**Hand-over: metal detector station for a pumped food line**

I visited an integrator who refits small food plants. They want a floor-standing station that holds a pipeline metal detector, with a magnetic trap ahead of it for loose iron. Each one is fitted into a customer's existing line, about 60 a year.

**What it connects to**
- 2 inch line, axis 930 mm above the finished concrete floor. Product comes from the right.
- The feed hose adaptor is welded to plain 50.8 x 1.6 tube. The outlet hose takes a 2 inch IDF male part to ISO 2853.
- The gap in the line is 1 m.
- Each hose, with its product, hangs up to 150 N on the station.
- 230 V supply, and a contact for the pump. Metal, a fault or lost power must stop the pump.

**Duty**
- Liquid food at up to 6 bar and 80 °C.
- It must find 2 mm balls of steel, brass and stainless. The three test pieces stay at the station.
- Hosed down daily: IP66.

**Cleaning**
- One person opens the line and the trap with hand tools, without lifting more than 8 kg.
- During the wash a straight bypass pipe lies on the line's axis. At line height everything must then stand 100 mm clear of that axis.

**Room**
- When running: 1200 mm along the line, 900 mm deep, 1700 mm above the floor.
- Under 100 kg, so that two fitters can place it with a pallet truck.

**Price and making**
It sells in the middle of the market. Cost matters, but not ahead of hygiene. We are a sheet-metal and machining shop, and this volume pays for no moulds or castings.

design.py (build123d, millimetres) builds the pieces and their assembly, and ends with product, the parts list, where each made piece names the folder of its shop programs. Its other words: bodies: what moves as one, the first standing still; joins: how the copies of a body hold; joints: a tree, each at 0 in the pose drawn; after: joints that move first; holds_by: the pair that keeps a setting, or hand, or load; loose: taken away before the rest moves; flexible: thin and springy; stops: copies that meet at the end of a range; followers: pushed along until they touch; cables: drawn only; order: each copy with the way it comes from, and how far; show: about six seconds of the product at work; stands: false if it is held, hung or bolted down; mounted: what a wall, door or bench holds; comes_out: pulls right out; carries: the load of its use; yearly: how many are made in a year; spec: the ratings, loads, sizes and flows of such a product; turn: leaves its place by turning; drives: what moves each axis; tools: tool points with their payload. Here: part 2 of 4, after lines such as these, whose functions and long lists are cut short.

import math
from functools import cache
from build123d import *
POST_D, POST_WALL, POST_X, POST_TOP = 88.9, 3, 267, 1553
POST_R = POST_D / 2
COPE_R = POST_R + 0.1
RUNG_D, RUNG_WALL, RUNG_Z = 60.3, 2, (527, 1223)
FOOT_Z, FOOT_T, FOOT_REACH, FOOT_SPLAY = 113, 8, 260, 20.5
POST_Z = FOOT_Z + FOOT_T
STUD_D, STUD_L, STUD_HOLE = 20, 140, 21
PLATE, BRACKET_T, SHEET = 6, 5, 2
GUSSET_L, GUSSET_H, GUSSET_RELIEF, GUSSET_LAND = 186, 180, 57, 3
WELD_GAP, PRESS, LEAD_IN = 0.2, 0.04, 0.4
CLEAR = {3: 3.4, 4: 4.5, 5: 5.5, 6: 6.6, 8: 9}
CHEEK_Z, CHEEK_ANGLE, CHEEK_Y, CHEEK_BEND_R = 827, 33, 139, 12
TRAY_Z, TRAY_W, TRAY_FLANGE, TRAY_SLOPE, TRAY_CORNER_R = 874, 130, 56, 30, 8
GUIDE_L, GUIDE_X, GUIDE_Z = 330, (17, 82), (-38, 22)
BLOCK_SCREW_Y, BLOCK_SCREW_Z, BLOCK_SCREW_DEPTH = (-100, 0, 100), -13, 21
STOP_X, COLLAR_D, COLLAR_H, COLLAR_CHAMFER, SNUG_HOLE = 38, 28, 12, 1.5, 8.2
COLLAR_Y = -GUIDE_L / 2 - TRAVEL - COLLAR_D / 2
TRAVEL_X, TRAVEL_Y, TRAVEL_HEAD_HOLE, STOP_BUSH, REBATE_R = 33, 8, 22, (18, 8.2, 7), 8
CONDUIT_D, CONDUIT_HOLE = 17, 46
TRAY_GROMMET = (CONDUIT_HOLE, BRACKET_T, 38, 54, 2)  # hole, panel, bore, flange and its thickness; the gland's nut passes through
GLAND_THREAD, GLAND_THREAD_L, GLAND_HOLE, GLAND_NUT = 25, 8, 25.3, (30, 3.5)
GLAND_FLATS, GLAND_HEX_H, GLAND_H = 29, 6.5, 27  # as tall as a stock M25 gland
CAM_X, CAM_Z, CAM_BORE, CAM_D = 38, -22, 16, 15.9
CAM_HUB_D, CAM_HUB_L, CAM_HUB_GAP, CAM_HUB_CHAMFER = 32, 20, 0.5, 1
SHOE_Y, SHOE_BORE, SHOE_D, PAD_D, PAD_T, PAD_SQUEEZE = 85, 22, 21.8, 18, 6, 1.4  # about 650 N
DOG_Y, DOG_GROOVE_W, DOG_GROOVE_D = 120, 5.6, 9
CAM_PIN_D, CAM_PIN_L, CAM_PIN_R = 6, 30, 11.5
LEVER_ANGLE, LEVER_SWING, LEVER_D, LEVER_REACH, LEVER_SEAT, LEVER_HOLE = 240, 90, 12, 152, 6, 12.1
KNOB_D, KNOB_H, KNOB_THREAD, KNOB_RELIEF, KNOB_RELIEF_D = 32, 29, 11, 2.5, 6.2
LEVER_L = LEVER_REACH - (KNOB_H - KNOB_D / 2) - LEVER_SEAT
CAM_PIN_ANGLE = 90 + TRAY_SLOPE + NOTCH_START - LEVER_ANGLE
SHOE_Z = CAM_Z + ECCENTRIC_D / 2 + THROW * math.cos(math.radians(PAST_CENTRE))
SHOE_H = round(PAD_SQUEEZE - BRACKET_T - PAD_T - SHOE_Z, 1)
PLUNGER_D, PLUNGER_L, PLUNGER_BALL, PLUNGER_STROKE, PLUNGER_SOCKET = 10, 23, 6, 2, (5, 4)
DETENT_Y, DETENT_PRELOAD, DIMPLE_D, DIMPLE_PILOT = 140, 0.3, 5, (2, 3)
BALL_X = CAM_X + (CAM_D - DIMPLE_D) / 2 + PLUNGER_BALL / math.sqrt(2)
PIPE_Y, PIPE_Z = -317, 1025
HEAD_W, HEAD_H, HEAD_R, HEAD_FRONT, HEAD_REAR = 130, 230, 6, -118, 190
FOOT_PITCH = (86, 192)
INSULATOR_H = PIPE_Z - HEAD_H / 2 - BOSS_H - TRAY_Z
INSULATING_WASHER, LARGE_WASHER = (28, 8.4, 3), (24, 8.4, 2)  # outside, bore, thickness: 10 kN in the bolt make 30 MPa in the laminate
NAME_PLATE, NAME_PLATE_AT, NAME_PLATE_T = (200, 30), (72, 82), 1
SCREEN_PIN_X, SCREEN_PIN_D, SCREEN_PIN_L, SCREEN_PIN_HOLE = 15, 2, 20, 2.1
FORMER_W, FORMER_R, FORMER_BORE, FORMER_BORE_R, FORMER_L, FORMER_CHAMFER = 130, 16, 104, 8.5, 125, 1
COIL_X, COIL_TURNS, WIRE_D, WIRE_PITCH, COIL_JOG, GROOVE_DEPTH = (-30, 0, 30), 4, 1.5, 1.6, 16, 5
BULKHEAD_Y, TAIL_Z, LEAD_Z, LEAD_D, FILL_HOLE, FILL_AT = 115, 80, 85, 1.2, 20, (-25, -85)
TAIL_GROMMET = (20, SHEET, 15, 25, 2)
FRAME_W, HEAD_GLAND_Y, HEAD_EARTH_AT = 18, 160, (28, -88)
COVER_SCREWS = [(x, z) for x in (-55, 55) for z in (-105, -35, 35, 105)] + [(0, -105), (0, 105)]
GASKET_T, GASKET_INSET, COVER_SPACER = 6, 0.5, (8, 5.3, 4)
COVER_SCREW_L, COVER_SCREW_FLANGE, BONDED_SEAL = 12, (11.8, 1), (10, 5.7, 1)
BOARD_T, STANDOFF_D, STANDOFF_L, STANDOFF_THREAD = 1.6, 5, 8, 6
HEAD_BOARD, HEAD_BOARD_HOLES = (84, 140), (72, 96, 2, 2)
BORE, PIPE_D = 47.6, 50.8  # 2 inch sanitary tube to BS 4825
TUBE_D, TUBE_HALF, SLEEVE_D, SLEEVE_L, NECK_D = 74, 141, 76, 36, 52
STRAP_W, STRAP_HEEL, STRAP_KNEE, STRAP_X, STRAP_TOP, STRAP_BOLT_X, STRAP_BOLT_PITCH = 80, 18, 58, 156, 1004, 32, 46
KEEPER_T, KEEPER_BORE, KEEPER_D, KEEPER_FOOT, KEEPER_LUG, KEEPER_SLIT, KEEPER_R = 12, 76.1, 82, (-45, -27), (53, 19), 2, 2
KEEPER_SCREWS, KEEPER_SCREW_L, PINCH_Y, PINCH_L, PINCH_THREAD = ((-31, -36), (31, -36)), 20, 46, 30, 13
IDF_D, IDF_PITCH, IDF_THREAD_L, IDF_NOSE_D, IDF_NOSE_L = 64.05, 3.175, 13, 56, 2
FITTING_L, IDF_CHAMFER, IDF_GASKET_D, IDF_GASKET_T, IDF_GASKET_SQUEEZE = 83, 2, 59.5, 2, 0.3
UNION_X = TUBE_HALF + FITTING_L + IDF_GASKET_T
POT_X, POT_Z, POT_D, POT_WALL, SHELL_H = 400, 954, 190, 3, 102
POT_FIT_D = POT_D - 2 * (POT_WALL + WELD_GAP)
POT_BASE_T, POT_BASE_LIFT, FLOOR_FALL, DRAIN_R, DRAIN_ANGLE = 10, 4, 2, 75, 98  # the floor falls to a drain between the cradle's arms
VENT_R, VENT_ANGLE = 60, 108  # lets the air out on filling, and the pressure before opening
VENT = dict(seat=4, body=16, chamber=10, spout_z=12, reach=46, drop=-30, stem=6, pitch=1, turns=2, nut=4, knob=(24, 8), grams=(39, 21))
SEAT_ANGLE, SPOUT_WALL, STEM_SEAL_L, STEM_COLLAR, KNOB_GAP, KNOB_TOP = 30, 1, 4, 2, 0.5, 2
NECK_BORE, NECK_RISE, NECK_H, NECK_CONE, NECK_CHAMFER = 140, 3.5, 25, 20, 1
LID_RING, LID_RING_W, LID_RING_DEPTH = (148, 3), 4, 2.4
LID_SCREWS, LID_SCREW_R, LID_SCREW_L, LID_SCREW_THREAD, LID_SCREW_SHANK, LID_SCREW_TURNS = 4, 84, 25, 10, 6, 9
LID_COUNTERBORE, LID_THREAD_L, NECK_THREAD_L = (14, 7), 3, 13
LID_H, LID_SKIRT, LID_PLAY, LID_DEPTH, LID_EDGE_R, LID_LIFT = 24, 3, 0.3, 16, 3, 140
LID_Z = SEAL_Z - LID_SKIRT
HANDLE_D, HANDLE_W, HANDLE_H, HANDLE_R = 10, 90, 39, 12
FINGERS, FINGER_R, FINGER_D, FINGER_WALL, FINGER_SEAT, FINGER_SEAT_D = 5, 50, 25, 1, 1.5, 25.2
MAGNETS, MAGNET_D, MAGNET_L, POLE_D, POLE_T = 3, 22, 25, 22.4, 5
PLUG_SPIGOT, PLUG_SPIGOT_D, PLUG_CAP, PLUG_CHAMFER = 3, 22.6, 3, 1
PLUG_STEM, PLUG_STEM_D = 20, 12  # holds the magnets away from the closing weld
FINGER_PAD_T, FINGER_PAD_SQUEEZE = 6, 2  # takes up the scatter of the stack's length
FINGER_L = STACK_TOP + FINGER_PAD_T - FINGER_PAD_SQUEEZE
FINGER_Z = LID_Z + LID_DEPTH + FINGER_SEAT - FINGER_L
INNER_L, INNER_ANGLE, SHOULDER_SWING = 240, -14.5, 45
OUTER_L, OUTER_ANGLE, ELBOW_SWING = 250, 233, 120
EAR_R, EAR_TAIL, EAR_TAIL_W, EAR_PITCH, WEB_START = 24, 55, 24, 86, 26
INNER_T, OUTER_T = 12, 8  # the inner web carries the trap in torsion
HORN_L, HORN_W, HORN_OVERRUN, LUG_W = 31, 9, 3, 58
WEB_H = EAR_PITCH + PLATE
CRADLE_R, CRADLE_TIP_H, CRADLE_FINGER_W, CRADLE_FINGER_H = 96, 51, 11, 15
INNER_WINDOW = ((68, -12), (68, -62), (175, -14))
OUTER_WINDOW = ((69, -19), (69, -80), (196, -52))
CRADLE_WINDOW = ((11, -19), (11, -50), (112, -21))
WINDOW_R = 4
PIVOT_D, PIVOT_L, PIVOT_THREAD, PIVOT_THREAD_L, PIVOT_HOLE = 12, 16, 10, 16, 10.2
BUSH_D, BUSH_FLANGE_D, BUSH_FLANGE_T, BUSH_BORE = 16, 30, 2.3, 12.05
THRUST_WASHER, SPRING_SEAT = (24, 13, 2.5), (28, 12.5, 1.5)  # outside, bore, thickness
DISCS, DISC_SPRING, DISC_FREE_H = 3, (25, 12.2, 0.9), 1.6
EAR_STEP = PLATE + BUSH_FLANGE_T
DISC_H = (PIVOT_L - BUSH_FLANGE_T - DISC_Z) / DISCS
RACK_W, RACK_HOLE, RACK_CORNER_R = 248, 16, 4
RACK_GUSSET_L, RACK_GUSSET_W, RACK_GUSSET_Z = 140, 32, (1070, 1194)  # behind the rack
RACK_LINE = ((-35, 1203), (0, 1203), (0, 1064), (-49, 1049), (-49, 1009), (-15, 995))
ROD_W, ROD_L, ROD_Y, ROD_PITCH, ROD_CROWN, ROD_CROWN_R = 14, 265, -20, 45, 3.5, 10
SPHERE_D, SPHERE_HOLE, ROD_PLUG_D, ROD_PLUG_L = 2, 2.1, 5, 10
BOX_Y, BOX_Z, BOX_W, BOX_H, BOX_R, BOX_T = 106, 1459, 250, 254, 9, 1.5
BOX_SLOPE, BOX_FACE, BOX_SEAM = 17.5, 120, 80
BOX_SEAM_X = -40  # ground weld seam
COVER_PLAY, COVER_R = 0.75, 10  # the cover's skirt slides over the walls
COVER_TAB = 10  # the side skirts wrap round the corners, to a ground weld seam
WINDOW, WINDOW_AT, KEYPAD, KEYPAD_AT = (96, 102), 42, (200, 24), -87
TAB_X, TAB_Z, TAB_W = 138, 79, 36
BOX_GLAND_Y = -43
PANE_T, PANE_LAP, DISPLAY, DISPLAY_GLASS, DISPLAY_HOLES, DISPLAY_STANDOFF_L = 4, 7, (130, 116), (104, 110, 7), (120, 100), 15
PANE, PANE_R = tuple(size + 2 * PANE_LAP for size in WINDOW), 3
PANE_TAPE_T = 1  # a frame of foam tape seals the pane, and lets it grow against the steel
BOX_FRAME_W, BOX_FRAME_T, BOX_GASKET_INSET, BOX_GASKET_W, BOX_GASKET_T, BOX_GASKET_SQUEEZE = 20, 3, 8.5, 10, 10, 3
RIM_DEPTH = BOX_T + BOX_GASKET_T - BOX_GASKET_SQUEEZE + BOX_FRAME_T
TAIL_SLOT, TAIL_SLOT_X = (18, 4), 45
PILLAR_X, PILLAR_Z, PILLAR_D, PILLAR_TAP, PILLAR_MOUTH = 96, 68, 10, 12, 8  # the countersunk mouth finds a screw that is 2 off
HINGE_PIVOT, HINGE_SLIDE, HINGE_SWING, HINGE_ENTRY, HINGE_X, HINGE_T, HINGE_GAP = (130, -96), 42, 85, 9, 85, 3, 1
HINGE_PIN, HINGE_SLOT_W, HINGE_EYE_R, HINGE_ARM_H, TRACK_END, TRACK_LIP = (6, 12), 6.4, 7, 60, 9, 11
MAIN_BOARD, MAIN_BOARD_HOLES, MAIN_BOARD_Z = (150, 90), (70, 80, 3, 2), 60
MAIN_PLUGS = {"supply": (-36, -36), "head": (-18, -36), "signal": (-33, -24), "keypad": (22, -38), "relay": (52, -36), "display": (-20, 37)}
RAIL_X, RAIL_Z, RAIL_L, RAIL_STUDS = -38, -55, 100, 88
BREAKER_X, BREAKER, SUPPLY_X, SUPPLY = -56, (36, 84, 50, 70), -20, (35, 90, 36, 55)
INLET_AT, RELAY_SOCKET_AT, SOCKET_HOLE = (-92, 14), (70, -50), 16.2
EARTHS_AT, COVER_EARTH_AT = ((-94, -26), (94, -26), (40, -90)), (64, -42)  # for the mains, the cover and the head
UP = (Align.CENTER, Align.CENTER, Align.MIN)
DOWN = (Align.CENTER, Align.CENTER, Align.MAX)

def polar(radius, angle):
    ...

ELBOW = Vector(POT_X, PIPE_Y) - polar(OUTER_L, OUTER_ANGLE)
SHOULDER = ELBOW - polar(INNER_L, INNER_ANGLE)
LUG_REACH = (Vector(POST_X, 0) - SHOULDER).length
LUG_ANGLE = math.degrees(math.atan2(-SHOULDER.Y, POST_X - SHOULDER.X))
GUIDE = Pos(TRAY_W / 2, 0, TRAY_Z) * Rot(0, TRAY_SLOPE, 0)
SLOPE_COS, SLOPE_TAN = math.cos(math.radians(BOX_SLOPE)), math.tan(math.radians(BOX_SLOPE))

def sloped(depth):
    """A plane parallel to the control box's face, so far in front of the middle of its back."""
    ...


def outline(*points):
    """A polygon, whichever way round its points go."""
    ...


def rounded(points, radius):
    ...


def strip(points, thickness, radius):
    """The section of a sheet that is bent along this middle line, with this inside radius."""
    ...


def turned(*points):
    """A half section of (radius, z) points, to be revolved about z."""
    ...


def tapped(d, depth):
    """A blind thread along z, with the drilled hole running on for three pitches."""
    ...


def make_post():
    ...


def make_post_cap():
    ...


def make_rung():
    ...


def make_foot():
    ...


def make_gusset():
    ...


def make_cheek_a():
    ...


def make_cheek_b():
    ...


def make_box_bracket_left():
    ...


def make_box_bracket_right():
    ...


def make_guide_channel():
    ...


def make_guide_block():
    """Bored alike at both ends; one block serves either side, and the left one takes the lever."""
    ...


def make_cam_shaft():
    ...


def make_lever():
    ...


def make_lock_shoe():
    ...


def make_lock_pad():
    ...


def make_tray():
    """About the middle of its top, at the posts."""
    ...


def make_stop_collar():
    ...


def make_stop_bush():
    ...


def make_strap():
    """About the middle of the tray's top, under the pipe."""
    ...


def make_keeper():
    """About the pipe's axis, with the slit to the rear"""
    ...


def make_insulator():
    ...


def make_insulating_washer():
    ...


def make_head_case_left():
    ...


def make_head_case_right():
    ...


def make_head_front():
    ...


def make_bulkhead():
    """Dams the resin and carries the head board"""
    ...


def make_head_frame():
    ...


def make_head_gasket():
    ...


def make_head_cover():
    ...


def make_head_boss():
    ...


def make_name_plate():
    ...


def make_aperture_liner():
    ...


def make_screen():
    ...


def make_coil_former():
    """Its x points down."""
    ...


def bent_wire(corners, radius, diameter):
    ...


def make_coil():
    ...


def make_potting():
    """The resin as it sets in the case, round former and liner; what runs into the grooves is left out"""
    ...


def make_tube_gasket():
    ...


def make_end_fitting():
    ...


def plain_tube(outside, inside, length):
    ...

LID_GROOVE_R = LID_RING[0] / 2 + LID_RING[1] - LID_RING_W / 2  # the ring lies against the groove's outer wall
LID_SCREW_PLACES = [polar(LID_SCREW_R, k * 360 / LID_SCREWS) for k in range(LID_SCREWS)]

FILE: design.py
LID_SCREW_SEAT = LID_H - LID_COUNTERBORE[1]


def neck_section():
    """The outside from the seal face, and the inside from the foot."""
    fit, cone = POT_FIT_D / 2, POT_D / 2 - POT_WALL
    return ([(fit - NECK_CHAMFER, 0), (fit, -NECK_CHAMFER), (fit, -NECK_RISE), (POT_D / 2, -NECK_RISE), (POT_D / 2, -NECK_H)],
            [(cone, -NECK_H), (NECK_BORE / 2, (cone - NECK_BORE / 2) * math.tan(math.radians(NECK_CONE)) - NECK_H), (NECK_BORE / 2, 0)])


def make_pot_neck():
    outside, inside = neck_section()
    with BuildPart() as neck:
        revolve(turned(*outside, *inside), Axis.Z)
        with BuildSketch():
            Circle(LID_GROOVE_R + LID_RING_W / 2)
            Circle(LID_GROOVE_R - LID_RING_W / 2, mode=Mode.SUBTRACT)
        extrude(amount=-LID_RING_DEPTH, mode=Mode.SUBTRACT)
        with Locations(*[Pos(at) * Rot(180, 0, 0) for at in LID_SCREW_PLACES]):
            add(tapped(8, NECK_THREAD_L), mode=Mode.SUBTRACT)
    return neck.part


def lid_section():
    """The inside, from the rim."""
    skirt = POT_FIT_D / 2 + LID_PLAY
    return [(skirt + LEAD_IN, 0), (skirt, LEAD_IN), (skirt, LID_SKIRT), (NECK_BORE / 2, LID_SKIRT), (NECK_BORE / 2, LID_DEPTH)]


def make_lid():
    with BuildPart() as lid:
        revolve(turned(*lid_section(), (0, LID_DEPTH), (0, LID_H), (POT_D / 2, LID_H), (POT_D / 2, 0)), Axis.Z)
        fillet(lid.edges().filter_by(GeomType.CIRCLE).sort_by(Axis.Z)[-1], LID_EDGE_R)
        with Locations((0, 0, LID_DEPTH)):
            with PolarLocations(FINGER_R, FINGERS):
                Hole(FINGER_SEAT_D / 2, FINGER_SEAT)
        with Locations(*[Pos(at) * Pos(0, 0, LID_H) for at in LID_SCREW_PLACES]):  # a short M8 thread keeps each screw in the lid
            CounterBoreHole(8 / 2, LID_COUNTERBORE[0] / 2, LID_COUNTERBORE[1])
        with Locations(*LID_SCREW_PLACES):
            Cylinder(CLEAR[8] / 2, LID_SCREW_SEAT - LID_THREAD_L, align=UP, mode=Mode.SUBTRACT)
        with Locations(polar(VENT_R, VENT_ANGLE)):
            Hole((VENT["body"] + WELD_GAP) / 2)
    return lid.part


HANDLE_CORNERS = [(-HANDLE_W / 2, 0, 0), (-HANDLE_W / 2, 0, HANDLE_H), (HANDLE_W / 2, 0, HANDLE_H), (HANDLE_W / 2, 0, 0)]


def make_handle():
    return bent_wire(HANDLE_CORNERS, HANDLE_R, HANDLE_D)


def make_finger():
    return plain_tube(FINGER_D, FINGER_D - 2 * FINGER_WALL, FINGER_L)


def make_finger_plug():
    with BuildPart() as plug:
        Cylinder(FINGER_D / 2, PLUG_CAP, align=DOWN)
        Cylinder(PLUG_SPIGOT_D / 2, PLUG_SPIGOT, align=UP)
        chamfer(plug.edges().filter_by(GeomType.CIRCLE).sort_by(Axis.Z)[0], PLUG_CHAMFER)
        chamfer(plug.edges().filter_by(GeomType.CIRCLE).sort_by(Axis.Z)[-1], LEAD_IN)
        Cylinder(PLUG_STEM_D / 2, PLUG_STEM, align=UP)
    return plug.part


def make_finger_pad():
    with BuildPart() as pad:
        Cylinder(MAGNET_D / 2, FINGER_PAD_T, align=UP)
    return pad.part


def make_pole_disc():
    with BuildPart() as disc:
        Cylinder(POLE_D / 2, POLE_T, align=UP)
    return disc.part


# ---- Swing arm. Webs are drawn with their top edge on y = 0

def ear(tail, width, hole, stops=(), web=None, saddle=None):
    """A pivot plate whose tail points along x. Horns meet the next link's web, of this thickness, at the angles of stops."""
    with BuildPart() as plate:
        with BuildSketch() as plan:
            Circle(EAR_R)
            add(outline((0, -EAR_R), (tail, -width / 2), (tail, width / 2), (0, EAR_R)))
            for side, angle in zip((-1, 1), stops):
                horn = [(0, web / 2), (HORN_L, web / 2), (HORN_L, web / 2 + HORN_W), (0, EAR_R - 1)]
                add(rounded([(x, side * y) for x, y in horn], 1), rotation=angle)
            if saddle:
                with Locations((saddle, 0)):
                    Circle(COPE_R, mode=Mode.SUBTRACT)
            Circle(hole / 2, mode=Mode.SUBTRACT)
        extrude(amount=PLATE)
    return plate.part


def make_post_lug():
    start = INNER_ANGLE - LUG_ANGLE
    return ear(LUG_REACH - math.sqrt(POST_R**2 - (LUG_W / 2 - 2) ** 2), LUG_W, BUSH_D, (start - HORN_OVERRUN, start + SHOULDER_SWING), INNER_T, LUG_REACH)


def make_elbow_ear():
    start = OUTER_ANGLE - INNER_ANGLE - 180
    return ear(EAR_TAIL, EAR_TAIL_W, BUSH_D, (start - HORN_OVERRUN, start + ELBOW_SWING), OUTER_T)


def make_pivot_ear():
    return ear(EAR_TAIL, EAR_TAIL_W, PIVOT_HOLE)


WEB_ROOT = [(EAR_TAIL, 0), (EAR_TAIL, -PLATE), (WEB_START, -PLATE), (WEB_START, PLATE - WEB_H), (EAR_TAIL, PLATE - WEB_H), (EAR_TAIL, -WEB_H)]
CRADLE_END = CRADLE_R + CRADLE_FINGER_W
CRADLE_MID_H = CRADLE_TIP_H + (WEB_H - CRADLE_TIP_H) * CRADLE_END / (OUTER_L + CRADLE_END - EAR_TAIL)
CRADLE_TIP = [(CRADLE_END, -CRADLE_TIP_H), (CRADLE_END, CRADLE_FINGER_H), (CRADLE_R, CRADLE_FINGER_H), (CRADLE_R, 0)]


def cradle_windows(centre):
    with BuildSketch(mode=Mode.PRIVATE) as windows:
        for side in (-1, 1):
            add(rounded([(centre + side * s, z) for s, z in CRADLE_WINDOW], WINDOW_R))
    return windows.sketch


def make_inner_web():
    with BuildPart() as web:
        with BuildSketch():
            add(outline(*WEB_ROOT, *[(INNER_L - s, z) for s, z in WEB_ROOT[::-1]]))
            add(rounded(INNER_WINDOW, WINDOW_R), mode=Mode.SUBTRACT)
        extrude(amount=INNER_T / 2, both=True)
    return web.part


def make_outer_web():
    with BuildPart() as web:
        with BuildSketch() as side:
            add(outline(*WEB_ROOT, *[(OUTER_L + s, z) for s, z in CRADLE_TIP]))
            fillet(side.vertices().group_by(Axis.X)[-1], 8)
            with Locations((OUTER_L, 0)):  # halving joint with the cross
                Rectangle(PLATE + 2 * WELD_GAP, CRADLE_MID_H, mode=Mode.SUBTRACT)
            add(rounded(OUTER_WINDOW, WINDOW_R), mode=Mode.SUBTRACT)
            add(cradle_windows(OUTER_L), mode=Mode.SUBTRACT)
        extrude(amount=OUTER_T / 2, both=True)
    return web.part


def make_cradle_cross():
    with BuildPart() as cross:
        with BuildSketch() as side:
            add(outline((0, -CRADLE_MID_H), *CRADLE_TIP, *[(-s, z) for s, z in CRADLE_TIP[::-1]]))
            fillet([v for v in side.vertices() if abs(v.X) > CRADLE_END - 1], 8)
            with Locations((0, -CRADLE_MID_H)):
                Rectangle(OUTER_T + 2 * WELD_GAP, CRADLE_MID_H, mode=Mode.SUBTRACT)
            add(cradle_windows(0), mode=Mode.SUBTRACT)
        extrude(amount=PLATE / 2, both=True)
    return cross.part


BUSH_L = PLATE - 0.3


def make_pivot_bush():
    with BuildPart() as bush:
        Cylinder(BUSH_FLANGE_D / 2, BUSH_FLANGE_T, align=DOWN)
        Cylinder((BUSH_D + PRESS) / 2, BUSH_L, align=UP)
        chamfer(bush.edges().filter_by(GeomType.CIRCLE).sort_by(Axis.Z)[-1], LEAD_IN)
        Hole(BUSH_BORE / 2)
    return bush.part


def make_spring_seat():
    return plain_tube(*SPRING_SEAT)


# ---- Rack

def rack_leg(k):
    """The plane of one leg of the rack, with its origin where the middle rod crosses it."""
    (y0, z0), (y1, z1) = RACK_LINE[k], RACK_LINE[k + 1]
    way = Vector(0, y1 - y0, z1 - z0).normalized()
    return Plane((0, ROD_Y, z0 + (z1 - z0) * (ROD_Y - y0) / (y1 - y0) - RACK_LINE[0][1]), (1, 0, 0), Vector(1, 0, 0).cross(way))


def make_rack():
    with BuildPart() as rack:
        extrude(Plane.YZ * strip([(y, z - RACK_LINE[0][1]) for y, z in RACK_LINE], SHEET, SHEET), amount=RACK_W / 2, both=True)
        ends = [Vector(x * RACK_W / 2, y, z - RACK_LINE[0][1]) for x in (-1, 1) for y, z in (RACK_LINE[0], RACK_LINE[-1])]
        fillet([rack.edges().sort_by_distance(end)[0] for end in ends], RACK_CORNER_R)
        for k, more in ((0, 0), (2, 1)):
            with BuildSketch(rack_leg(k)):
                with GridLocations(ROD_PITCH, 0, 3, 1):
                    RectangleRounded(RACK_HOLE, RACK_HOLE + more, 1)
            extrude(amount=SHEET, both=True, mode=Mode.SUBTRACT)
    return rack.part


def make_rack_gusset():
    """About the post's axis."""
    back, tip = SHEET / 2, POST_R + RACK_GUSSET_L
    with BuildPart() as gusset:
        with BuildSketch():
            add(outline((0, back), (tip, back), (tip, back + GUSSET_LAND), (POST_R, RACK_GUSSET_W), (0, RACK_GUSSET_W)))
            Circle(COPE_R, mode=Mode.SUBTRACT)
        extrude(amount=SHEET)
    return gusset.part


LEDGE = rack_leg(4)
ROD_Z = RACK_LINE[0][1] + LEDGE.origin.Z + (SHEET / 2 + ROD_W / 2 * LEDGE.z_dir.Y) / LEDGE.z_dir.Z


def make_test_rod():
    with BuildPart() as rod:
        Box(ROD_W, ROD_W, ROD_L, align=UP)
        revolve(turned((0, 0), (ROD_CROWN_R, 0), (ROD_CROWN_R, ROD_L - ROD_CROWN), (ROD_CROWN_R - ROD_CROWN, ROD_L), (0, ROD_L)), Axis.Z, mode=Mode.INTERSECT)
        Cylinder(ROD_PLUG_D / 2, ROD_PLUG_L, align=UP, mode=Mode.SUBTRACT)
        Cylinder(SPHERE_HOLE / 2, ROD_PLUG_L + SPHERE_D, align=UP, mode=Mode.SUBTRACT)
    return rod.part


def make_rod_plug():
    with BuildPart() as plug:
        Cylinder(ROD_PLUG_D / 2, ROD_PLUG_L, align=UP)  # as spin-welded: the skin that melts is left off
        chamfer(plug.edges().sort_by(Axis.Z)[-1], LEAD_IN)
    return plug.part


# ---- Control box

FACE = sloped(BOX_FACE)


def depth_at(z, under):
    """How far in front of the box's back a point lies, at this height and so far under the face."""
    return BOX_FACE - under / SLOPE_COS - z * SLOPE_TAN


def box_wall(side):
    x, z = side * (BOX_W - BOX_T) / 2, (BOX_H - BOX_T) / 2
    with BuildPart() as wall:
        extrude(Plane.XZ.offset(SHEET) * strip([(BOX_SEAM_X, z), (x, z), (x, -z), (BOX_SEAM_X, -z)], BOX_T, BOX_R - BOX_T), amount=2 * BOX_FACE, dir=(0, -1, 0))
        split(bisect_by=FACE.offset(-RIM_DEPTH), keep=Keep.BOTTOM)
        with Locations((0, BOX_GLAND_Y, -z)):
            Hole(GLAND_HOLE / 2, BOX_T)
    return wall.part


def make_box_wall_left():
    return box_wall(-1)


def make_box_wall_right():
    return box_wall(1)


def make_box_back():
    with BuildPart() as back:
        with BuildSketch():
            RectangleRounded(BOX_W, BOX_H, BOX_R)
            with GridLocations(0, 2 * TAB_Z, 1, 2):
                RectangleRounded(2 * TAB_X + 26, TAB_W, 8)
            with GridLocations(2 * TAB_X, 2 * TAB_Z, 2, 2):
                Circle(CLEAR[8] / 2, mode=Mode.SUBTRACT)
            with GridLocations(2 * PILLAR_X, 2 * PILLAR_Z, 2, 2):
                Circle(CLEAR[5] / 2, mode=Mode.SUBTRACT)
            with Locations(INLET_AT, RELAY_SOCKET_AT):
                Circle(SOCKET_HOLE / 2, mode=Mode.SUBTRACT)
        extrude(amount=SHEET)
    return back.part


def box_ring(outer, inner, thickness):
    """A flat ring that follows the walls in the plane of the face, between two distances from their outside."""
    with BuildPart() as ring:
        with BuildSketch():
            for inset, mode in ((outer, Mode.ADD), (inner, Mode.SUBTRACT)):
                RectangleRounded(BOX_W - 2 * inset, (BOX_H - 2 * inset) / SLOPE_COS, max(BOX_R - inset, 3), mode=mode)
        extrude(amount=thickness)
    return ring.part


def make_box_frame():
    return box_ring(BOX_T / 2, BOX_FRAME_W, BOX_FRAME_T)


def make_box_gasket():
    return box_ring(BOX_GASKET_INSET, BOX_GASKET_INSET + BOX_GASKET_W, BOX_GASKET_T)


COVER_X, COVER_Z = (size / 2 + COVER_PLAY + BOX_T - COVER_R for size in (BOX_W, BOX_H))
COVER_CORNERS = [Vector(COVER_X, -depth_at(z, COVER_R), z) for z in (COVER_Z, -COVER_Z)]  # the centres of the right ball corners
COVER_BENDS = (90 - BOX_SLOPE, 90 + BOX_SLOPE)  # of the upper and the lower skirt
DISPLAY_SCREWS = [(x * DISPLAY_HOLES[0] / 2, WINDOW_AT + y * DISPLAY_HOLES[1] / 2) for x in (-1, 1) for y in (-1, 1)]


def make_box_cover():
    """A folded pan; its right half is drawn and mirrored."""
    upper, lower = COVER_CORNERS
    inside, side, skin = COVER_R - BOX_T, COVER_X + COVER_R - BOX_T / 2, COVER_Z + COVER_R - BOX_T / 2
    with BuildPart() as cover:
        line = [(0, skin), *[(-depth_at(z, BOX_T / 2), z) for z in (skin, -skin)], (0, -skin)]
        extrude(Plane.YZ * strip(line, BOX_T, inside), amount=COVER_X, dir=(1, 0, 0))
        with Locations(upper, lower):
            Box(2 * (COVER_TAB + WELD_GAP), 2 * BOX_FACE, 2 * COVER_R + 2, align=(Align.CENTER, Align.MIN, Align.CENTER), mode=Mode.SUBTRACT)
        edge = [corner + FACE.z_dir * r for corner, r in ((upper, inside), (upper, COVER_R), (lower, COVER_R), (lower, inside))]
        revolve(Face(Wire.make_polygon(edge)), Axis(lower, upper - lower), 90)
        extrude(Plane.YZ.offset(side) * outline((upper.Y, upper.Z), (lower.Y, lower.Z), (0, lower.Z), (0, upper.Z)), amount=BOX_T / 2, both=True)
        for corner, s in ((upper, 1), (lower, -1)):
            tab = strip([(COVER_X - COVER_TAB, s * skin), (side, s * skin), (side, s * (COVER_Z - 1))], BOX_T, inside)
            extrude(Plane.XZ * tab, amount=-corner.Y - 2 * WELD_GAP, dir=(0, -1, 0))
        split(bisect_by=sloped(BOX_SEAM), keep=Keep.TOP)
        mirror(about=Plane.YZ)
        with BuildSketch(FACE):
            with Locations((0, WINDOW_AT)):
                RectangleRounded(*WINDOW, PANE_R)
            with Locations((TAIL_SLOT_X, KEYPAD_AT)):
                SlotOverall(*TAIL_SLOT)
        extrude(amount=-BOX_T, mode=Mode.SUBTRACT)
    return cover.part


PILLAR_L = [depth_at(z, BOX_T) - SHEET for z in (-PILLAR_Z, PILLAR_Z)]


def pillar(length):
    """Tapped at the box's back, and mitred to the cover's face."""
    with BuildPart() as bar:
        Cylinder(PILLAR_D / 2, length + PILLAR_D, align=UP)
        split(bisect_by=Plane((0, 0, length), z_dir=(0, SLOPE_TAN, 1)), keep=Keep.BOTTOM)
        add(tapped(5, PILLAR_TAP), mode=Mode.SUBTRACT)
        Cone(PILLAR_MOUTH / 2, 0, PILLAR_MOUTH / 2, align=UP, mode=Mode.SUBTRACT)
    return bar.part


def make_long_pillar():
    return pillar(PILLAR_L[0])


def make_short_pillar():
    return pillar(PILLAR_L[1])


def make_hinge_track():
    """About the slot's front end; x points forward."""
    floor, rear = BOX_T - BOX_H / 2 - HINGE_PIVOT[1], -HINGE_SLIDE - 2 * TRACK_END
    with BuildPart() as track:
        with BuildSketch() as side:
            add(outline((rear, floor), (TRACK_END, floor), (TRACK_END, TRACK_LIP), (rear, TRACK_LIP)))
            length = HINGE_SLIDE + BOX_GASKET_SQUEEZE  # the screws set the shut place, not the slot
            with Locations((-length / 2, 0)):
                SlotCenterToCenter(length, HINGE_SLOT_W, mode=Mode.SUBTRACT)
            with Locations((-HINGE_ENTRY, TRACK_LIP)):
                Rectangle(HINGE_SLOT_W, 2 * TRACK_LIP, mode=Mode.SUBTRACT)
            fillet(side.vertices().group_by(Axis.Y)[-1], 2)
        extrude(amount=HINGE_T / 2, both=True)
    return track.part


def make_hinge_arm():
    """About its pin; x points forward. Its lower edge is the stop."""
    depth, z = HINGE_PIVOT
    face = depth_at(z, BOX_T) + HINGE_SLIDE - depth
    to_frame = (depth_at(z, RIM_DEPTH - BOX_FRAME_T) - depth) * SLOPE_COS
    on_frame, along = polar(to_frame, BOX_SLOPE + HINGE_SWING), polar(1, BOX_SLOPE + HINGE_SWING - 90)
    throat = on_frame + along * ((HINGE_EYE_R - on_frame.X) / along.X)
    root = on_frame + along * ((face - on_frame.X - on_frame.Y * SLOPE_TAN) / (along.X + along.Y * SLOPE_TAN))
    with BuildPart() as arm:
        with BuildSketch() as side:
            add(outline((HINGE_EYE_R, 0), throat, root, (face - HINGE_ARM_H * SLOPE_TAN, HINGE_ARM_H), (-HINGE_EYE_R, root.Y), (-HINGE_EYE_R, 0)))
            fillet([side.vertices().sort_by_distance(at)[0] for at in (throat, (-HINGE_EYE_R, root.Y, 0))], HINGE_T)
            Circle(HINGE_EYE_R)
            Circle((HINGE_PIN[0] + WELD_GAP) / 2, mode=Mode.SUBTRACT)
        extrude(amount=HINGE_T / 2, both=True)
    return arm.part


def make_window_pane():
    with BuildPart() as pane:
        with BuildSketch():
            RectangleRounded(*PANE, PANE_R)
        extrude(amount=PANE_T)
    return pane.part


def make_window_tape():
    with BuildPart() as tape:
        with BuildSketch():
            RectangleRounded(*PANE, PANE_R)
            RectangleRounded(*WINDOW, PANE_R, mode=Mode.SUBTRACT)
        extrude(amount=PANE_TAPE_T)
    return tape.part


# ---- Bought parts

HEXAGON = {4: (7, 2.8, 3.2), 5: (8, 3.5, 4.7), 6: (10, 4, 5.2), 8: (13, 5.3, 6.8), 10: (16, 6.4, 8.4), 20: (30, 12.5, 18)}  # across flats, head, nut
SOCKET_HEAD = {6: (10, 5), 8: (13, 6)}  # head and key
WASHER_T, TAG_T, RAIL_T = 1.6, 0.8, 1
SPRING_WASHER = {4: (7.6, 4.1, 0.9), 5: (9.2, 5.1, 1.2), 6: (11.8, 6.1, 1.6), 8: (14.8, 8.1, 2)}  # DIN 127 B: outside, bore, thickness


def hexagon(flats, height):
    corner, land = flats / math.sqrt(3) + 0.01, min(0.06 * flats, height / 4)
    with BuildPart(mode=Mode.PRIVATE) as prism:
        with BuildSketch():
            RegularPolygon(flats / 2, 6, major_radius=False)
        extrude(amount=height)
        revolve(turned((0, 0), (0.49 * flats, 0), (corner, land), (corner, height - land), (0.49 * flats, height), (0, height)), Axis.Z, mode=Mode.INTERSECT)
    return prism.part


def make_bolt(d, length):
    with BuildPart() as bolt:
        add(hexagon(*HEXAGON[d][:2]))
        Cylinder(d / 2, length, align=DOWN)
        chamfer(bolt.edges().sort_by(Axis.Z)[0], 0.6)
    return bolt.part


def make_cover_screw():
    with BuildPart() as screw:
        with Locations((0, 0, COVER_SCREW_FLANGE[1])):
            add(make_bolt(5, COVER_SCREW_L + COVER_SCREW_FLANGE[1]))
        Cylinder(COVER_SCREW_FLANGE[0] / 2, COVER_SCREW_FLANGE[1], align=UP)
    return screw.part


def make_nut(d, flats=None, height=None, insert=0):
    flats, height = flats or HEXAGON[d][0], height or HEXAGON[d][2]
    with BuildPart() as nut:
        add(hexagon(flats, height))
        if insert:
            with Locations((0, 0, height)):
                Cone(0.47 * flats, 0.4 * flats, insert, align=UP)
        Hole(d / 2)
    return nut.part


def make_board_screw():
    with BuildPart() as screw:
        revolve(turned((0, -6), (1.5, -6), (1.5, 0), (2.8, 0), (2.8, 1.1), (1.6, 2.4), (0, 2.4)), Axis.Z)
        with Locations((0, 0, 2.4)):
            Box(3, 0.6, 2.4, mode=Mode.SUBTRACT)
            Box(0.6, 3, 2.4, mode=Mode.SUBTRACT)
    return screw.part


def make_socket_screw(d, length, shank=None, thread=None):
    """A captive screw has a thin shank above its thread."""
    head, key = SOCKET_HEAD[d]
    with BuildPart() as screw:
        Cylinder(head / 2, d, align=UP)
        Cylinder((shank or d) / 2, length, align=DOWN)
        with Locations((0, 0, -length)):
            Cylinder(d / 2, thread or length, align=UP)
        ends = screw.edges().sort_by(Axis.Z)
        chamfer([ends[0], ends[-1]], 0.6)
        with BuildSketch(Plane.XY.offset(d)):
            RegularPolygon(key / 2, 6, major_radius=False)
        extrude(amount=-0.55 * d, mode=Mode.SUBTRACT)
    return screw.part


def valve_levels(valve):
    """Where a valve's chamber ends, its collar lies when shut, its thread starts and its body ends."""
    chamber = valve["spout_z"] + valve["seat"] / 2 + SPOUT_WALL
    nut = chamber + STEM_SEAL_L + STEM_COLLAR + valve["pitch"] * valve["turns"]
    return chamber, chamber + STEM_SEAL_L, nut, nut + valve["nut"]


def on_seat(valve, d):
    return d / 2, (d - valve["seat"]) / 2 / math.tan(math.radians(SEAT_ANGLE))


def spout_corners(valve):
    return [(0, 0, valve["spout_z"]), (valve["reach"], 0, valve["spout_z"]), (valve["reach"], 0, valve["spout_z"] + valve["drop"])]


def make_valve(valve):
    """The body with its bent outlet; its stem seal is left out"""
    (chamber, collar, nut, end), r, stem, room = valve_levels(valve), valve["body"] / 2, valve["stem"] / 2, valve["chamber"] / 2
    spout, bore = (bent_wire(spout_corners(valve), 1.5 * (valve["seat"] + 2 * SPOUT_WALL), valve["seat"] + 2 * wall) for wall in (SPOUT_WALL, 0))
    with BuildPart() as body:
        Cylinder(r, end, align=UP)
        chamfer(body.edges().sort_by(Axis.Z)[-1], 1)
        add(spout)
        add(bore, mode=Mode.SUBTRACT)
        revolve(turned((0, 0), on_seat(valve, valve["seat"]), on_seat(valve, valve["chamber"]), (room, chamber), (stem, chamber), (stem, collar), (room, collar), (room, nut), (stem, nut), (stem, end), (0, end)),
                Axis.Z, mode=Mode.SUBTRACT)
    return body.part

def make_spindle(valve):
    """Its knob is a fluted cap over the body."""
    (_, collar, _, end), stem, (knob, height) = valve_levels(valve), valve["stem"] / 2, valve["knob"]
    with BuildPart() as spindle:
        with Locations((0, 0, end + KNOB_GAP + KNOB_TOP)):
            add(make_pin(knob, height, DOWN))
        with Locations((0, 0, end + KNOB_GAP)):
            Cylinder(valve["body"] / 2 + KNOB_GAP, height, align=DOWN, mode=Mode.SUBTRACT)
        with PolarLocations(0.56 * knob, 6):
            Hole(knob / 7)
        revolve(turned((0, 0), on_seat(valve, valve["seat"]), on_seat(valve, valve["stem"]), (stem, end + KNOB_GAP), (0, end + KNOB_GAP)), Axis.Z)
        with Locations((0, 0, collar + LEAD_IN)):
            Cylinder(valve["chamber"] / 2 - LEAD_IN, STEM_COLLAR - LEAD_IN, align=UP)
    return spindle.part


def make_plunger():
    with BuildPart() as body:
        Cylinder(PLUNGER_D / 2, PLUNGER_L, align=DOWN)
        chamfer(body.edges().filter_by(GeomType.CIRCLE), 0.8)
        Hole(PLUNGER_BALL / 2 + 0.05, 0.6 * PLUNGER_L)  # its spring and the lip that keeps the ball are left out
        with BuildSketch(Plane.XY.offset(-PLUNGER_L)):
            RegularPolygon(PLUNGER_SOCKET[0] / 2, 6, major_radius=False)
        extrude(amount=PLUNGER_SOCKET[1], mode=Mode.SUBTRACT)
    return body.part


def make_spring_washer(d):
    """Pressed flat."""
    outside, bore, thickness = SPRING_WASHER[d]
    with BuildPart() as washer:
        add(plain_tube(outside, bore, thickness))
        with Locations(Pos(outside / 2, 0, thickness / 2) * Rot(30, 0, 0)):
            Box(outside / 2, thickness / 4, 4 * thickness, mode=Mode.SUBTRACT)
    return washer.part


def make_pin(d, length, align=UP, edge=None):
    with BuildPart() as pin:
        Cylinder(d / 2, length, align=align)
        chamfer(pin.edges().filter_by(GeomType.CIRCLE), edge or min(d / 10, 0.6))
    return pin.part


def make_spring_pin(d, length):
    with BuildPart() as pin:
        Cylinder(d / 2, length, align=UP)
        chamfer(pin.edges().filter_by(GeomType.CIRCLE), d / 10)
        Hole(0.3 * d)
        with Locations((0, -d / 2, 0)):
            Box(0.12 * d, d, length, align=UP, mode=Mode.SUBTRACT)
    return pin.part


def make_grommet(hole, panel, bore, flange, lip):
    with BuildPart() as grommet:
        half = [(bore / 2, -lip), (flange / 2, -lip), (flange / 2, 0), (hole / 2, 0)]
        revolve(turned(*half, *[(r, panel - z) for r, z in half[::-1]]), Axis.Z)
    return grommet.part


def make_o_ring(bore, cord):
    with BuildPart() as ring:
        Torus((bore + cord) / 2, cord / 2)
    return ring.part


def make_sphere(d):
    with BuildPart() as ball:
        Sphere(d / 2)
    return ball.part


def make_knob():
    with BuildPart() as knob:
        with Locations((0, 0, KNOB_H - KNOB_D / 2)):
            Sphere(KNOB_D / 2)
        split(bisect_by=Plane.XY)
        Cylinder(8 / 2, KNOB_THREAD + 1, align=UP, mode=Mode.SUBTRACT)
    return knob.part


def make_pivot_screw():
    with BuildPart() as screw:
        revolve(turned((0, -PIVOT_THREAD_L), (PIVOT_THREAD / 2 - 1, -PIVOT_THREAD_L), (PIVOT_THREAD / 2, 1 - PIVOT_THREAD_L), (PIVOT_THREAD / 2, 0), (PIVOT_D / 2, 0),
                       (PIVOT_D / 2, PIVOT_L), (9, PIVOT_L), (9, PIVOT_L + 7), (8, PIVOT_L + 8), (0, PIVOT_L + 8)), Axis.Z)
        with BuildSketch(Plane.XY.offset(PIVOT_L + 8)):
            RegularPolygon(3, 6, major_radius=False)
        extrude(amount=-5, mode=Mode.SUBTRACT)
    return screw.part


def make_disc_spring():
    """As fitted: pressed by about half its travel."""
    outside, inside, thickness = DISC_SPRING
    with BuildPart() as spring:
        revolve(turned((outside / 2, 0), (outside / 2, thickness), (inside / 2, DISC_H), (inside / 2, DISC_H - thickness)), Axis.Z)
    return spring.part


def make_union_gasket():
    top, lip = IDF_GASKET_T + IDF_GASKET_SQUEEZE, IDF_NOSE_D / 2 - 2 * IDF_GASKET_SQUEEZE
    with BuildPart() as gasket:
        revolve(turned((BORE / 2, 0), (lip, 0), (lip, -IDF_NOSE_L), (IDF_GASKET_D / 2, -IDF_NOSE_L), (IDF_GASKET_D / 2, top), (BORE / 2, top)), Axis.Z)
    return gasket.part


def make_gland():
    with BuildPart() as gland:
        add(hexagon(GLAND_FLATS, GLAND_HEX_H))
        Cylinder(0.48 * GLAND_FLATS, GLAND_H, align=UP)
        fillet(gland.edges().sort_by(Axis.Z)[-1], 4)
        with Locations((0, 0, GLAND_HEX_H + 1)):  # the dome nut
            add(hexagon(GLAND_FLATS, 10))
        Cylinder(GLAND_THREAD / 2, GLAND_THREAD_L, align=DOWN)
        Hole(CONDUIT_D / 2 + 0.1)
    return gland.part


def make_panel_connector():
    with BuildPart() as connector:
        add(hexagon(19, 5))
        Cylinder(6, 17, align=UP)
        Cylinder(8, 12, align=DOWN)
        with Locations((0, 0, 17)):
            Cylinder(4.2, 9, align=DOWN, mode=Mode.SUBTRACT)
        with Locations((0, 0, -12)):
            with PolarLocations(4, 3):
                Cylinder(1.2, 4, align=UP, mode=Mode.SUBTRACT)
    return connector.part


def make_standoff(length):
    with BuildPart() as standoff:
        Cylinder(STANDOFF_D / 2, length, align=UP)
        with Locations((0, 0, length)):
            Hole(3 / 2, STANDOFF_THREAD)
    return standoff.part


def make_ball_corner(angle):
    """Trimmed to a bend of this angle about x."""
    with BuildPart() as corner:
        with BuildSketch(Plane.XZ.rotated((-angle / 2, 0, 0))):
            Circle(COVER_R)
            Circle(COVER_R - BOX_T, mode=Mode.SUBTRACT)
            with Locations((WELD_GAP, WELD_GAP)):
                Rectangle(COVER_R, COVER_R, align=(Align.MIN, Align.MIN), mode=Mode.INTERSECT)
        revolve(axis=Axis.X, revolution_arc=angle)
    return corner.part


def make_weld_stud():
    with BuildPart() as stud:
        Cylinder(5.5 / 2, 0.8, align=UP)
        Cylinder(4 / 2, 10, align=UP)
    return stud.part


def make_earth_tag():
    with BuildPart() as tag:
        with BuildSketch():
            Circle(4.25)
            with Locations((0, 4)):
                Rectangle(3.4, 8)
            Circle(4.3 / 2, mode=Mode.SUBTRACT)
        extrude(amount=TAG_T)
        with BuildSketch(Plane.XZ.offset(-7)):
            with Locations((0, 2)):
                Circle(2)
                Circle(1.2, mode=Mode.SUBTRACT)
        extrude(amount=-8)
    return tag.part


def make_rail():
    """Top-hat rail 35 x 7.5 to EN 60715."""
    with BuildPart() as rail:
        half = [(12.5, RAIL_T), (12.5, 7.5), (17.5, 7.5), (17.5, 6.5), (13.5, 6.5), (13.5, 0)]
        extrude(Plane.YZ * outline(*half, *[(-y, z) for y, z in half[::-1]]), amount=RAIL_L / 2, both=True)
        with GridLocations(RAIL_STUDS, 0, 2, 1):
            Hole(5.7 / 2)
    return rail.part


TERMINAL_Z, TERMINAL_PITCH = 22, 18


def rail_module(width, height, depth, nose):
    """A unit that clips on the rail, with two screw terminals at each end."""
    with BuildPart() as module:
        with Locations((0, 0, 3)):
            Box(width, height, depth - 3, align=UP)
            Box(width, 45, nose - 3, align=UP)
        extrude(Plane.YZ * outline((-17.5, 7.5), (-17.5, 6.5), (-16.8, 6.5), (-16.8, 0), (16.8, 0), (16.8, 6.5), (17.5, 6.5), (17.5, 7.5)), amount=width, both=True, mode=Mode.SUBTRACT)
        with Locations((0, 0, TERMINAL_Z)):
            with GridLocations(TERMINAL_PITCH, height, 2, 2):
                Box(5, 12, 5, mode=Mode.SUBTRACT)
        with Locations((0, 0, depth)):
            with GridLocations(TERMINAL_PITCH, height - 14, 2, 2):
                Hole(2.5, 6)
    return module.part


def make_breaker():
    with BuildPart() as breaker:
        add(rail_module(*BREAKER))
        with Locations((0, 5, BREAKER[3])):
            Box(BREAKER[0] - 6, 7, 8, align=UP)
    return breaker.part


def make_power_supply():
    return rail_module(*SUPPLY)


DISPLAY_PLUG_Y = 50


def make_display():
    with BuildPart() as display:
        Box(*DISPLAY, BOARD_T, align=DOWN)
        Box(*DISPLAY_GLASS, align=UP)
        with Locations((MAIN_PLUGS["display"][0], DISPLAY_PLUG_Y, -BOARD_T)):
            Box(22, 6, 6, align=DOWN)
        with GridLocations(*DISPLAY_HOLES, 2, 2):
            Hole(CLEAR[3] / 2)
    return display.part


def make_keypad():
    with BuildPart() as keypad:
        with BuildSketch():
            RectangleRounded(*KEYPAD, 3)
        extrude(amount=1)
    return keypad.part


# ---- Places

SIDES = [Rot(0, 0, 180), Location()]  # left, right
LEGS = [side * Pos(POST_X, 0) for side in SIDES]
GUIDES = [side * GUIDE for side in SIDES]
FLIP, ALONG_X, TO_FRONT, TO_REAR = Rot(180, 0, 0), Rot(0, 90, 0), Rot(90, 0, 0), Rot(0, 0, 180) * Rot(90, 0, 0)
TOES = [leg * Rot(0, 0, angle) for leg in LEGS for angle in (90 - FOOT_SPLAY, FOOT_SPLAY - 90)]
BLOCK_SCREWS = [guide * Pos(GUIDE_X[1], y, BLOCK_SCREW_Z) * ALONG_X for guide in GUIDES for y in BLOCK_SCREW_Y]
CAM = Pos((GUIDES[0] * Pos(CAM_X, GUIDE_L / 2 + CAM_HUB_GAP, CAM_Z)).position) * TO_FRONT * Rot(0, 0, LEVER_ANGLE)
LEVER = CAM * Pos(LEVER_SEAT, 0, CAM_HUB_L / 2) * ALONG_X
TRAVEL_STOP = GUIDE * Pos(TRAVEL_X, TRAVEL_Y)
CAM_SCREW = GUIDES[0] * Pos(CAM_X, DOG_Y, GUIDE_Z[0]) * FLIP
SHOE = GUIDES[0] * Pos(CAM_X, SHOE_Y, SHOE_Z)
DETENT = GUIDES[0] * Pos(BALL_X, DETENT_Y, CAM_Z) * Rot(0, -90, 0)
COLLAR = GUIDE * Pos(STOP_X, COLLAR_Y)
HEAD = Pos(0, PIPE_Y, PIPE_Z)
DECK = Pos(0, PIPE_Y, TRAY_Z)
HEAD_FEET = [DECK * place for place in GridLocations(*FOOT_PITCH, 2, 2)]
UNDER_FEET = [place * Pos(0, 0, -BRACKET_T) * FLIP for place in HEAD_FEET]
STRAP_BOLTS = [DECK * place for place in GridLocations(2 * STRAP_BOLT_X, STRAP_BOLT_PITCH, 2, 2)]
BULKHEAD = HEAD * Pos(0, BULKHEAD_Y) * TO_REAR
HEAD_POSTS = [BULKHEAD * Pos(0, 0, SHEET) * place for place in GridLocations(*HEAD_BOARD_HOLES)]
HEAD_COVER = HEAD * Pos(0, HEAD_REAR + COVER_SPACER[2]) * TO_REAR
TUBE_ENDS = [HEAD * side * Pos(TUBE_HALF, 0) * ALONG_X * side for side in SIDES]
KEEPERS = [HEAD * Plane.YZ.offset(s * (STRAP_X - (BRACKET_T + KEEPER_T) / 2)).location for s in (-1, 1)]
KEEPER_SEATS = [keeper * Pos(*at) * side * Pos(0, 0, KEEPER_T / 2) for keeper, side in zip(KEEPERS, (Location(), FLIP)) for at in KEEPER_SCREWS]
UNION = HEAD * Pos(UNION_X, 0) * ALONG_X
POT = Pos(POT_X, PIPE_Y)
FLOOR = POT * Pos(0, 0, POT_Z + POT_BASE_LIFT) * Rot(0, 0, DRAIN_ANGLE) * Rot(0, FLOOR_FALL, 0)
LID = POT * Pos(0, 0, LID_Z)
DRAIN_PORT = FLOOR * Pos(DRAIN_R, 0, POT_BASE_T) * FLIP
VENT_PORT = LID * Rot(0, 0, VENT_ANGLE) * Pos(VENT_R, 0, LID_DEPTH)
LID_SEATS = [LID * Pos(at) * Pos(0, 0, LID_SCREW_SEAT) for at in LID_SCREW_PLACES]
FINGER_TIPS = [POT * Pos(0, 0, FINGER_Z) * place for place in PolarLocations(FINGER_R, FINGERS)]
OUTER = Pos(ELBOW.X, ELBOW.Y, POT_Z) * Rot(0, 0, OUTER_ANGLE)
INNER = Pos(SHOULDER.X, SHOULDER.Y, POT_Z - EAR_STEP) * Rot(0, 0, INNER_ANGLE)
EAR_LEVELS = (-WEB_H, -PLATE)
EARS = [link * Pos(0, 0, z) for link in (INNER, OUTER) for z in EAR_LEVELS]
PIVOTS = [place * FLIP * Pos(0, 0, BUSH_FLANGE_T) for place in EARS]  # z runs down from the top of the ear that holds the bush
RACK_X = POST_X + POST_R + RACK_W / 2
RODS = [Pos(RACK_X + k * ROD_PITCH, ROD_Y, ROD_Z) for k in (-1, 0, 1)]
BOX = Pos(0, BOX_Y, BOX_Z)
BACK = BOX * TO_FRONT
PANEL = BOX * FACE.location
BOX_BOLTS = [BACK * place for place in GridLocations(2 * TAB_X, 2 * TAB_Z, 2, 2)]
MAIN_POSTS = [BACK * Pos(0, MAIN_BOARD_Z, SHEET) * place for place in GridLocations(*MAIN_BOARD_HOLES)]
RIM = PANEL * Pos(0, RIM_DEPTH * SLOPE_TAN, -RIM_DEPTH)
BALL_CORNERS = [[BOX * Pos(s * corner.X, corner.Y, corner.Z) * Rot(angle, 0, 0) * side for s, side in zip((-1, 1), SIDES)]
                for corner, angle in zip(COVER_CORNERS, (COVER_BENDS[0] / 2, 180 - COVER_BENDS[1] / 2))]
CORNERS = [BACK * Pos(x * PILLAR_X, z * PILLAR_Z) for z in (-1, 1) for x in (-1, 1)]
PIVOT = BOX * Pos(0, -HINGE_PIVOT[0], HINGE_PIVOT[1]) * Plane((0, 0, 0), (0, -1, 0), (-1, 0, 0)).location  # x forward, y up
HINGE = PIVOT * Pos(-HINGE_SLIDE, 0)
GLANDS = [(HEAD * Pos(0, HEAD_GLAND_Y, -HEAD_H / 2) * FLIP, SHEET), (BOX * Pos(0, BOX_GLAND_Y, -BOX_H / 2) * FLIP, BOX_T)]
SOCKETS = [BACK * Pos(*at) * FLIP for at in (INLET_AT, RELAY_SOCKET_AT)]
RAIL = BACK * Pos(RAIL_X, RAIL_Z, SHEET)
EARTHS = [*[BACK * Pos(*at, SHEET) for at in EARTHS_AT], PANEL * Pos(*COVER_EARTH_AT, -BOX_T) * FLIP, BULKHEAD * Pos(*HEAD_EARTH_AT, SHEET) * Rot(0, 0, 90)]
STUDS = [*[(place, WASHER_T + TAG_T) for place in EARTHS], *[(RAIL * place, RAIL_T) for place in GridLocations(RAIL_STUDS, 0, 2, 1)]]  # each with the height of what it clamps

if __name__ == "__main__":
    post, post_cap, rung, foot, gusset = make_post(), make_post_cap(), make_rung(), make_foot(), make_gusset()
    cheek_a, cheek_b, channel, block = make_cheek_a(), make_cheek_b(), make_guide_channel(), make_guide_block()
    strap, keeper, insulator, boss, coil = make_strap(), make_keeper(), make_insulator(), make_head_boss(), make_coil()
    fitting, finger, finger_plug, finger_pad, pole = make_end_fitting(), make_finger(), make_finger_plug(), make_finger_pad(), make_pole_disc()
    lug, elbow_ear, pivot_ear, bush = make_post_lug(), make_elbow_ear(), make_pivot_ear(), make_pivot_bush()
    rod, rod_plug, sphere = make_test_rod(), make_rod_plug(), make_sphere(SPHERE_D)
    stud, stud_nut, magnet = make_pin(STUD_D, STUD_L, DOWN), make_nut(STUD_D), make_pin(MAGNET_D, MAGNET_L, edge=0.2)
    short_bolt, block_screw, long_bolt, cover_screw = make_bolt(8, 20), make_bolt(8, 25), make_bolt(8, 50), make_cover_screw()
    lock_nut, pivot_nut, stud_nut_m4 = make_nut(8, insert=2.4), make_nut(PIVOT_THREAD), make_nut(4)
    washer, seal_washer, thrust_washer = plain_tube(16, 8.4, WASHER_T), plain_tube(*BONDED_SEAL), plain_tube(*THRUST_WASHER)
    spring_washer, stud_washer, earth_washer, earth_tag = make_spring_washer(8), make_spring_washer(4), plain_tube(12, 6.4, WASHER_T), make_earth_tag()
    insulating_washer, large_washer = make_insulating_washer(), plain_tube(*LARGE_WASHER)
    spring_seat, rack_gusset = make_spring_seat(), make_rack_gusset()
    keeper_screw, lid_screw = make_socket_screw(6, KEEPER_SCREW_L), make_socket_screw(8, LID_SCREW_L, LID_SCREW_SHANK, LID_SCREW_THREAD)
    keeper_washer, pinch_screw, cover_spacer = make_spring_washer(6), make_socket_screw(6, PINCH_L), plain_tube(*COVER_SPACER)
    hinge_track, hinge_arm, hinge_pin = make_hinge_track(), make_hinge_arm(), make_pin(*HINGE_PIN)
    pivot_screw, disc_spring, tube_gasket = make_pivot_screw(), make_disc_spring(), make_tube_gasket()
    standoff, display_standoff, board_screw, weld_stud = make_standoff(STANDOFF_L), make_standoff(DISPLAY_STANDOFF_L), make_board_screw(), make_weld_stud()
    gland, gland_nut, connector, connector_nut = make_gland(), make_nut(GLAND_THREAD, *GLAND_NUT), make_panel_connector(), make_nut(16, 19, 3)
    long_pillar, short_pillar = make_long_pillar(), make_short_pillar()
    upper_corner, lower_corner = (make_ball_corner(angle) for angle in COVER_BENDS)

    assembly = Compound(children=[
        *[leg * Pos(0, 0, FOOT_Z) * foot for leg in LEGS],  # Foot
        *[leg * Pos(0, 0, POST_Z) * post for leg in LEGS],  # Post
        *[leg * Pos(0, 0, POST_TOP) * post_cap for leg in LEGS],  # Post cap
        *[toe * Pos(POST_R, 0, POST_Z) * TO_FRONT * gusset for toe in TOES],  # Gusset
        *[Pos(0, 0, z) * rung for z in RUNG_Z],  # Rung
        *[toe * Pos(FOOT_REACH, 0, STUD_L) * stud for toe in TOES],  # Anchor stud
        *[toe * Pos(FOOT_REACH, 0, z) * stud_nut for z in (FOOT_Z - HEXAGON[STUD_D][2], POST_Z) for toe in TOES],  # Anchor nut
        *[leg * Pos(0, 0, CHEEK_Z) * cheek_a for leg in LEGS],  # Cheek A
        *[leg * Pos(0, 0, CHEEK_Z) * Rot(0, 0, 180) * cheek_b for leg in LEGS],  # Cheek B
        LEGS[0] * Pos(0, 0, BOX_Z) * make_box_bracket_left(),  # Box bracket left-1
        LEGS[1] * Pos(0, 0, BOX_Z) * Rot(0, 0, 180) * make_box_bracket_right(),  # Box bracket right-1
        *[guide * channel for guide in GUIDES],  # Guide channel
        *[guide * block for guide in GUIDES],  # Guide block
        *[place * spring_washer for place in BLOCK_SCREWS],  # Spring washer
        *[place * Pos(0, 0, SPRING_WASHER[8][2]) * block_screw for place in BLOCK_SCREWS],  # Block screw
        CAM * make_cam_shaft(),  # Cam shaft-1
        CAM * Pos(polar(CAM_PIN_R, CAM_PIN_ANGLE)) * Pos(0, 0, CAM_HUB_L - CAM_PIN_L) * make_spring_pin(CAM_PIN_D, CAM_PIN_L),  # Cam pin-1
        LEVER * make_lever(),  # Lever-1
        LEVER * Pos(0, 0, LEVER_L) * make_knob(),  # Knob-1
        CAM_SCREW * make_spring_washer(5),  # Cam washer-1
        CAM_SCREW * Pos(0, 0, SPRING_WASHER[5][2]) * make_bolt(5, 12),  # Cam screw-1
        SHOE * make_lock_shoe(),  # Lock shoe-1
        SHOE * Pos(0, 0, SHOE_H) * make_lock_pad(),  # Lock pad-1
        DETENT * Pos(0, 0, PLUNGER_BALL / 2 - PLUNGER_STROKE + DETENT_PRELOAD) * make_plunger(),  # Plunger-1
        DETENT * make_sphere(PLUNGER_BALL),  # Plunger ball-1

        Pos(0, 0, TRAY_Z) * make_tray(),  # Tray-1
        DECK * Pos(0, HEAD_GLAND_Y, -BRACKET_T) * make_grommet(*TRAY_GROMMET),  # Tray grommet-1
        TRAVEL_STOP * make_stop_bush(),  # Stop bush-1
        TRAVEL_STOP * Pos(0, 0, STOP_BUSH[2]) * make_socket_screw(8, STOP_BUSH[2] + BRACKET_T),  # Travel screw-1
        COLLAR * make_stop_collar(),  # Stop collar-1
        COLLAR * Pos(0, 0, COLLAR_H) * washer,  # Washer-1
        COLLAR * Pos(0, 0, COLLAR_H + WASHER_T) * make_bolt(8, 30),  # Collar bolt-1
        COLLAR * Pos(0, 0, -BRACKET_T) * FLIP * lock_nut,  # Lock nut-1
        *[DECK * side * strap for side in SIDES],  # Strap
        *[place * Pos(0, 0, BRACKET_T + WASHER_T) * block_screw for place in STRAP_BOLTS],  # Strap bolt
        *[place * Pos(0, 0, -BRACKET_T) * FLIP * lock_nut for place in STRAP_BOLTS],  # Lock nut
        *[place * insulator for place in HEAD_FEET],  # Insulator
        *[place * Pos(0, 0, BRACKET_T) * washer for place in STRAP_BOLTS],  # Washer
        *[place * insulating_washer for place in UNDER_FEET],  # Insulating washer
        *[place * Pos(0, 0, INSULATING_WASHER[2]) * large_washer for place in UNDER_FEET],  # Large washer
        *[place * Pos(0, 0, INSULATING_WASHER[2] + LARGE_WASHER[2]) * spring_washer for place in UNDER_FEET],  # Spring washer
        *[place * Pos(0, 0, INSULATING_WASHER[2] + LARGE_WASHER[2] + SPRING_WASHER[8][2]) * long_bolt for place in UNDER_FEET],  # Head bolt
        HEAD * make_head_case_left(),  # Head case left-1
        HEAD * make_head_case_right(),  # Head case right-1
        *[place * Pos(0, 0, INSULATOR_H) * boss for place in HEAD_FEET],  # Head boss
        HEAD * Pos(0, HEAD_FRONT) * TO_REAR * make_head_front(),  # Head front-1
        BULKHEAD * make_bulkhead(),  # Bulkhead-1
        BULKHEAD * Pos(0, LEAD_Z) * make_grommet(*TAIL_GROMMET),  # Tail grommet-1
        HEAD * Pos(0, HEAD_REAR - BRACKET_T) * TO_REAR * make_head_frame(),  # Head frame-1
        HEAD_COVER * Pos(0, 0, -GASKET_T) * make_head_gasket(),  # Head gasket-1
        *[HEAD_COVER * Pos(x, z, -COVER_SPACER[2]) * cover_spacer for x, z in COVER_SCREWS],  # Cover spacer
        HEAD_COVER * make_head_cover(),  # Head cover-1
        *[HEAD_COVER * Pos(x, z, SHEET) * seal_washer for x, z in COVER_SCREWS],  # Sealing washer
        *[HEAD_COVER * Pos(x, z, SHEET + BONDED_SEAL[2]) * cover_screw for x, z in COVER_SCREWS],  # Cover screw
        HEAD * Plane.YZ.offset(HEAD_W / 2).location * Pos(*NAME_PLATE_AT) * make_name_plate(),  # Name plate-1
        HEAD * ALONG_X * make_aperture_liner(),  # Aperture liner-1
        HEAD * ALONG_X * make_screen(),  # Screen-1
        HEAD * Pos(SCREEN_PIN_X, 0, FORMER_BORE / 2) * make_pin(SCREEN_PIN_D, SCREEN_PIN_L),  # Screen pin-1
        HEAD * ALONG_X * make_coil_former(),  # Coil former-1
        HEAD * Pos(COIL_X[1], 0) * ALONG_X * coil,  # Transmitter coil-1
        *[HEAD * Pos(x, 0) * ALONG_X * coil for x in COIL_X[::2]],  # Receiver coil
        HEAD * make_potting(),  # Potting-1
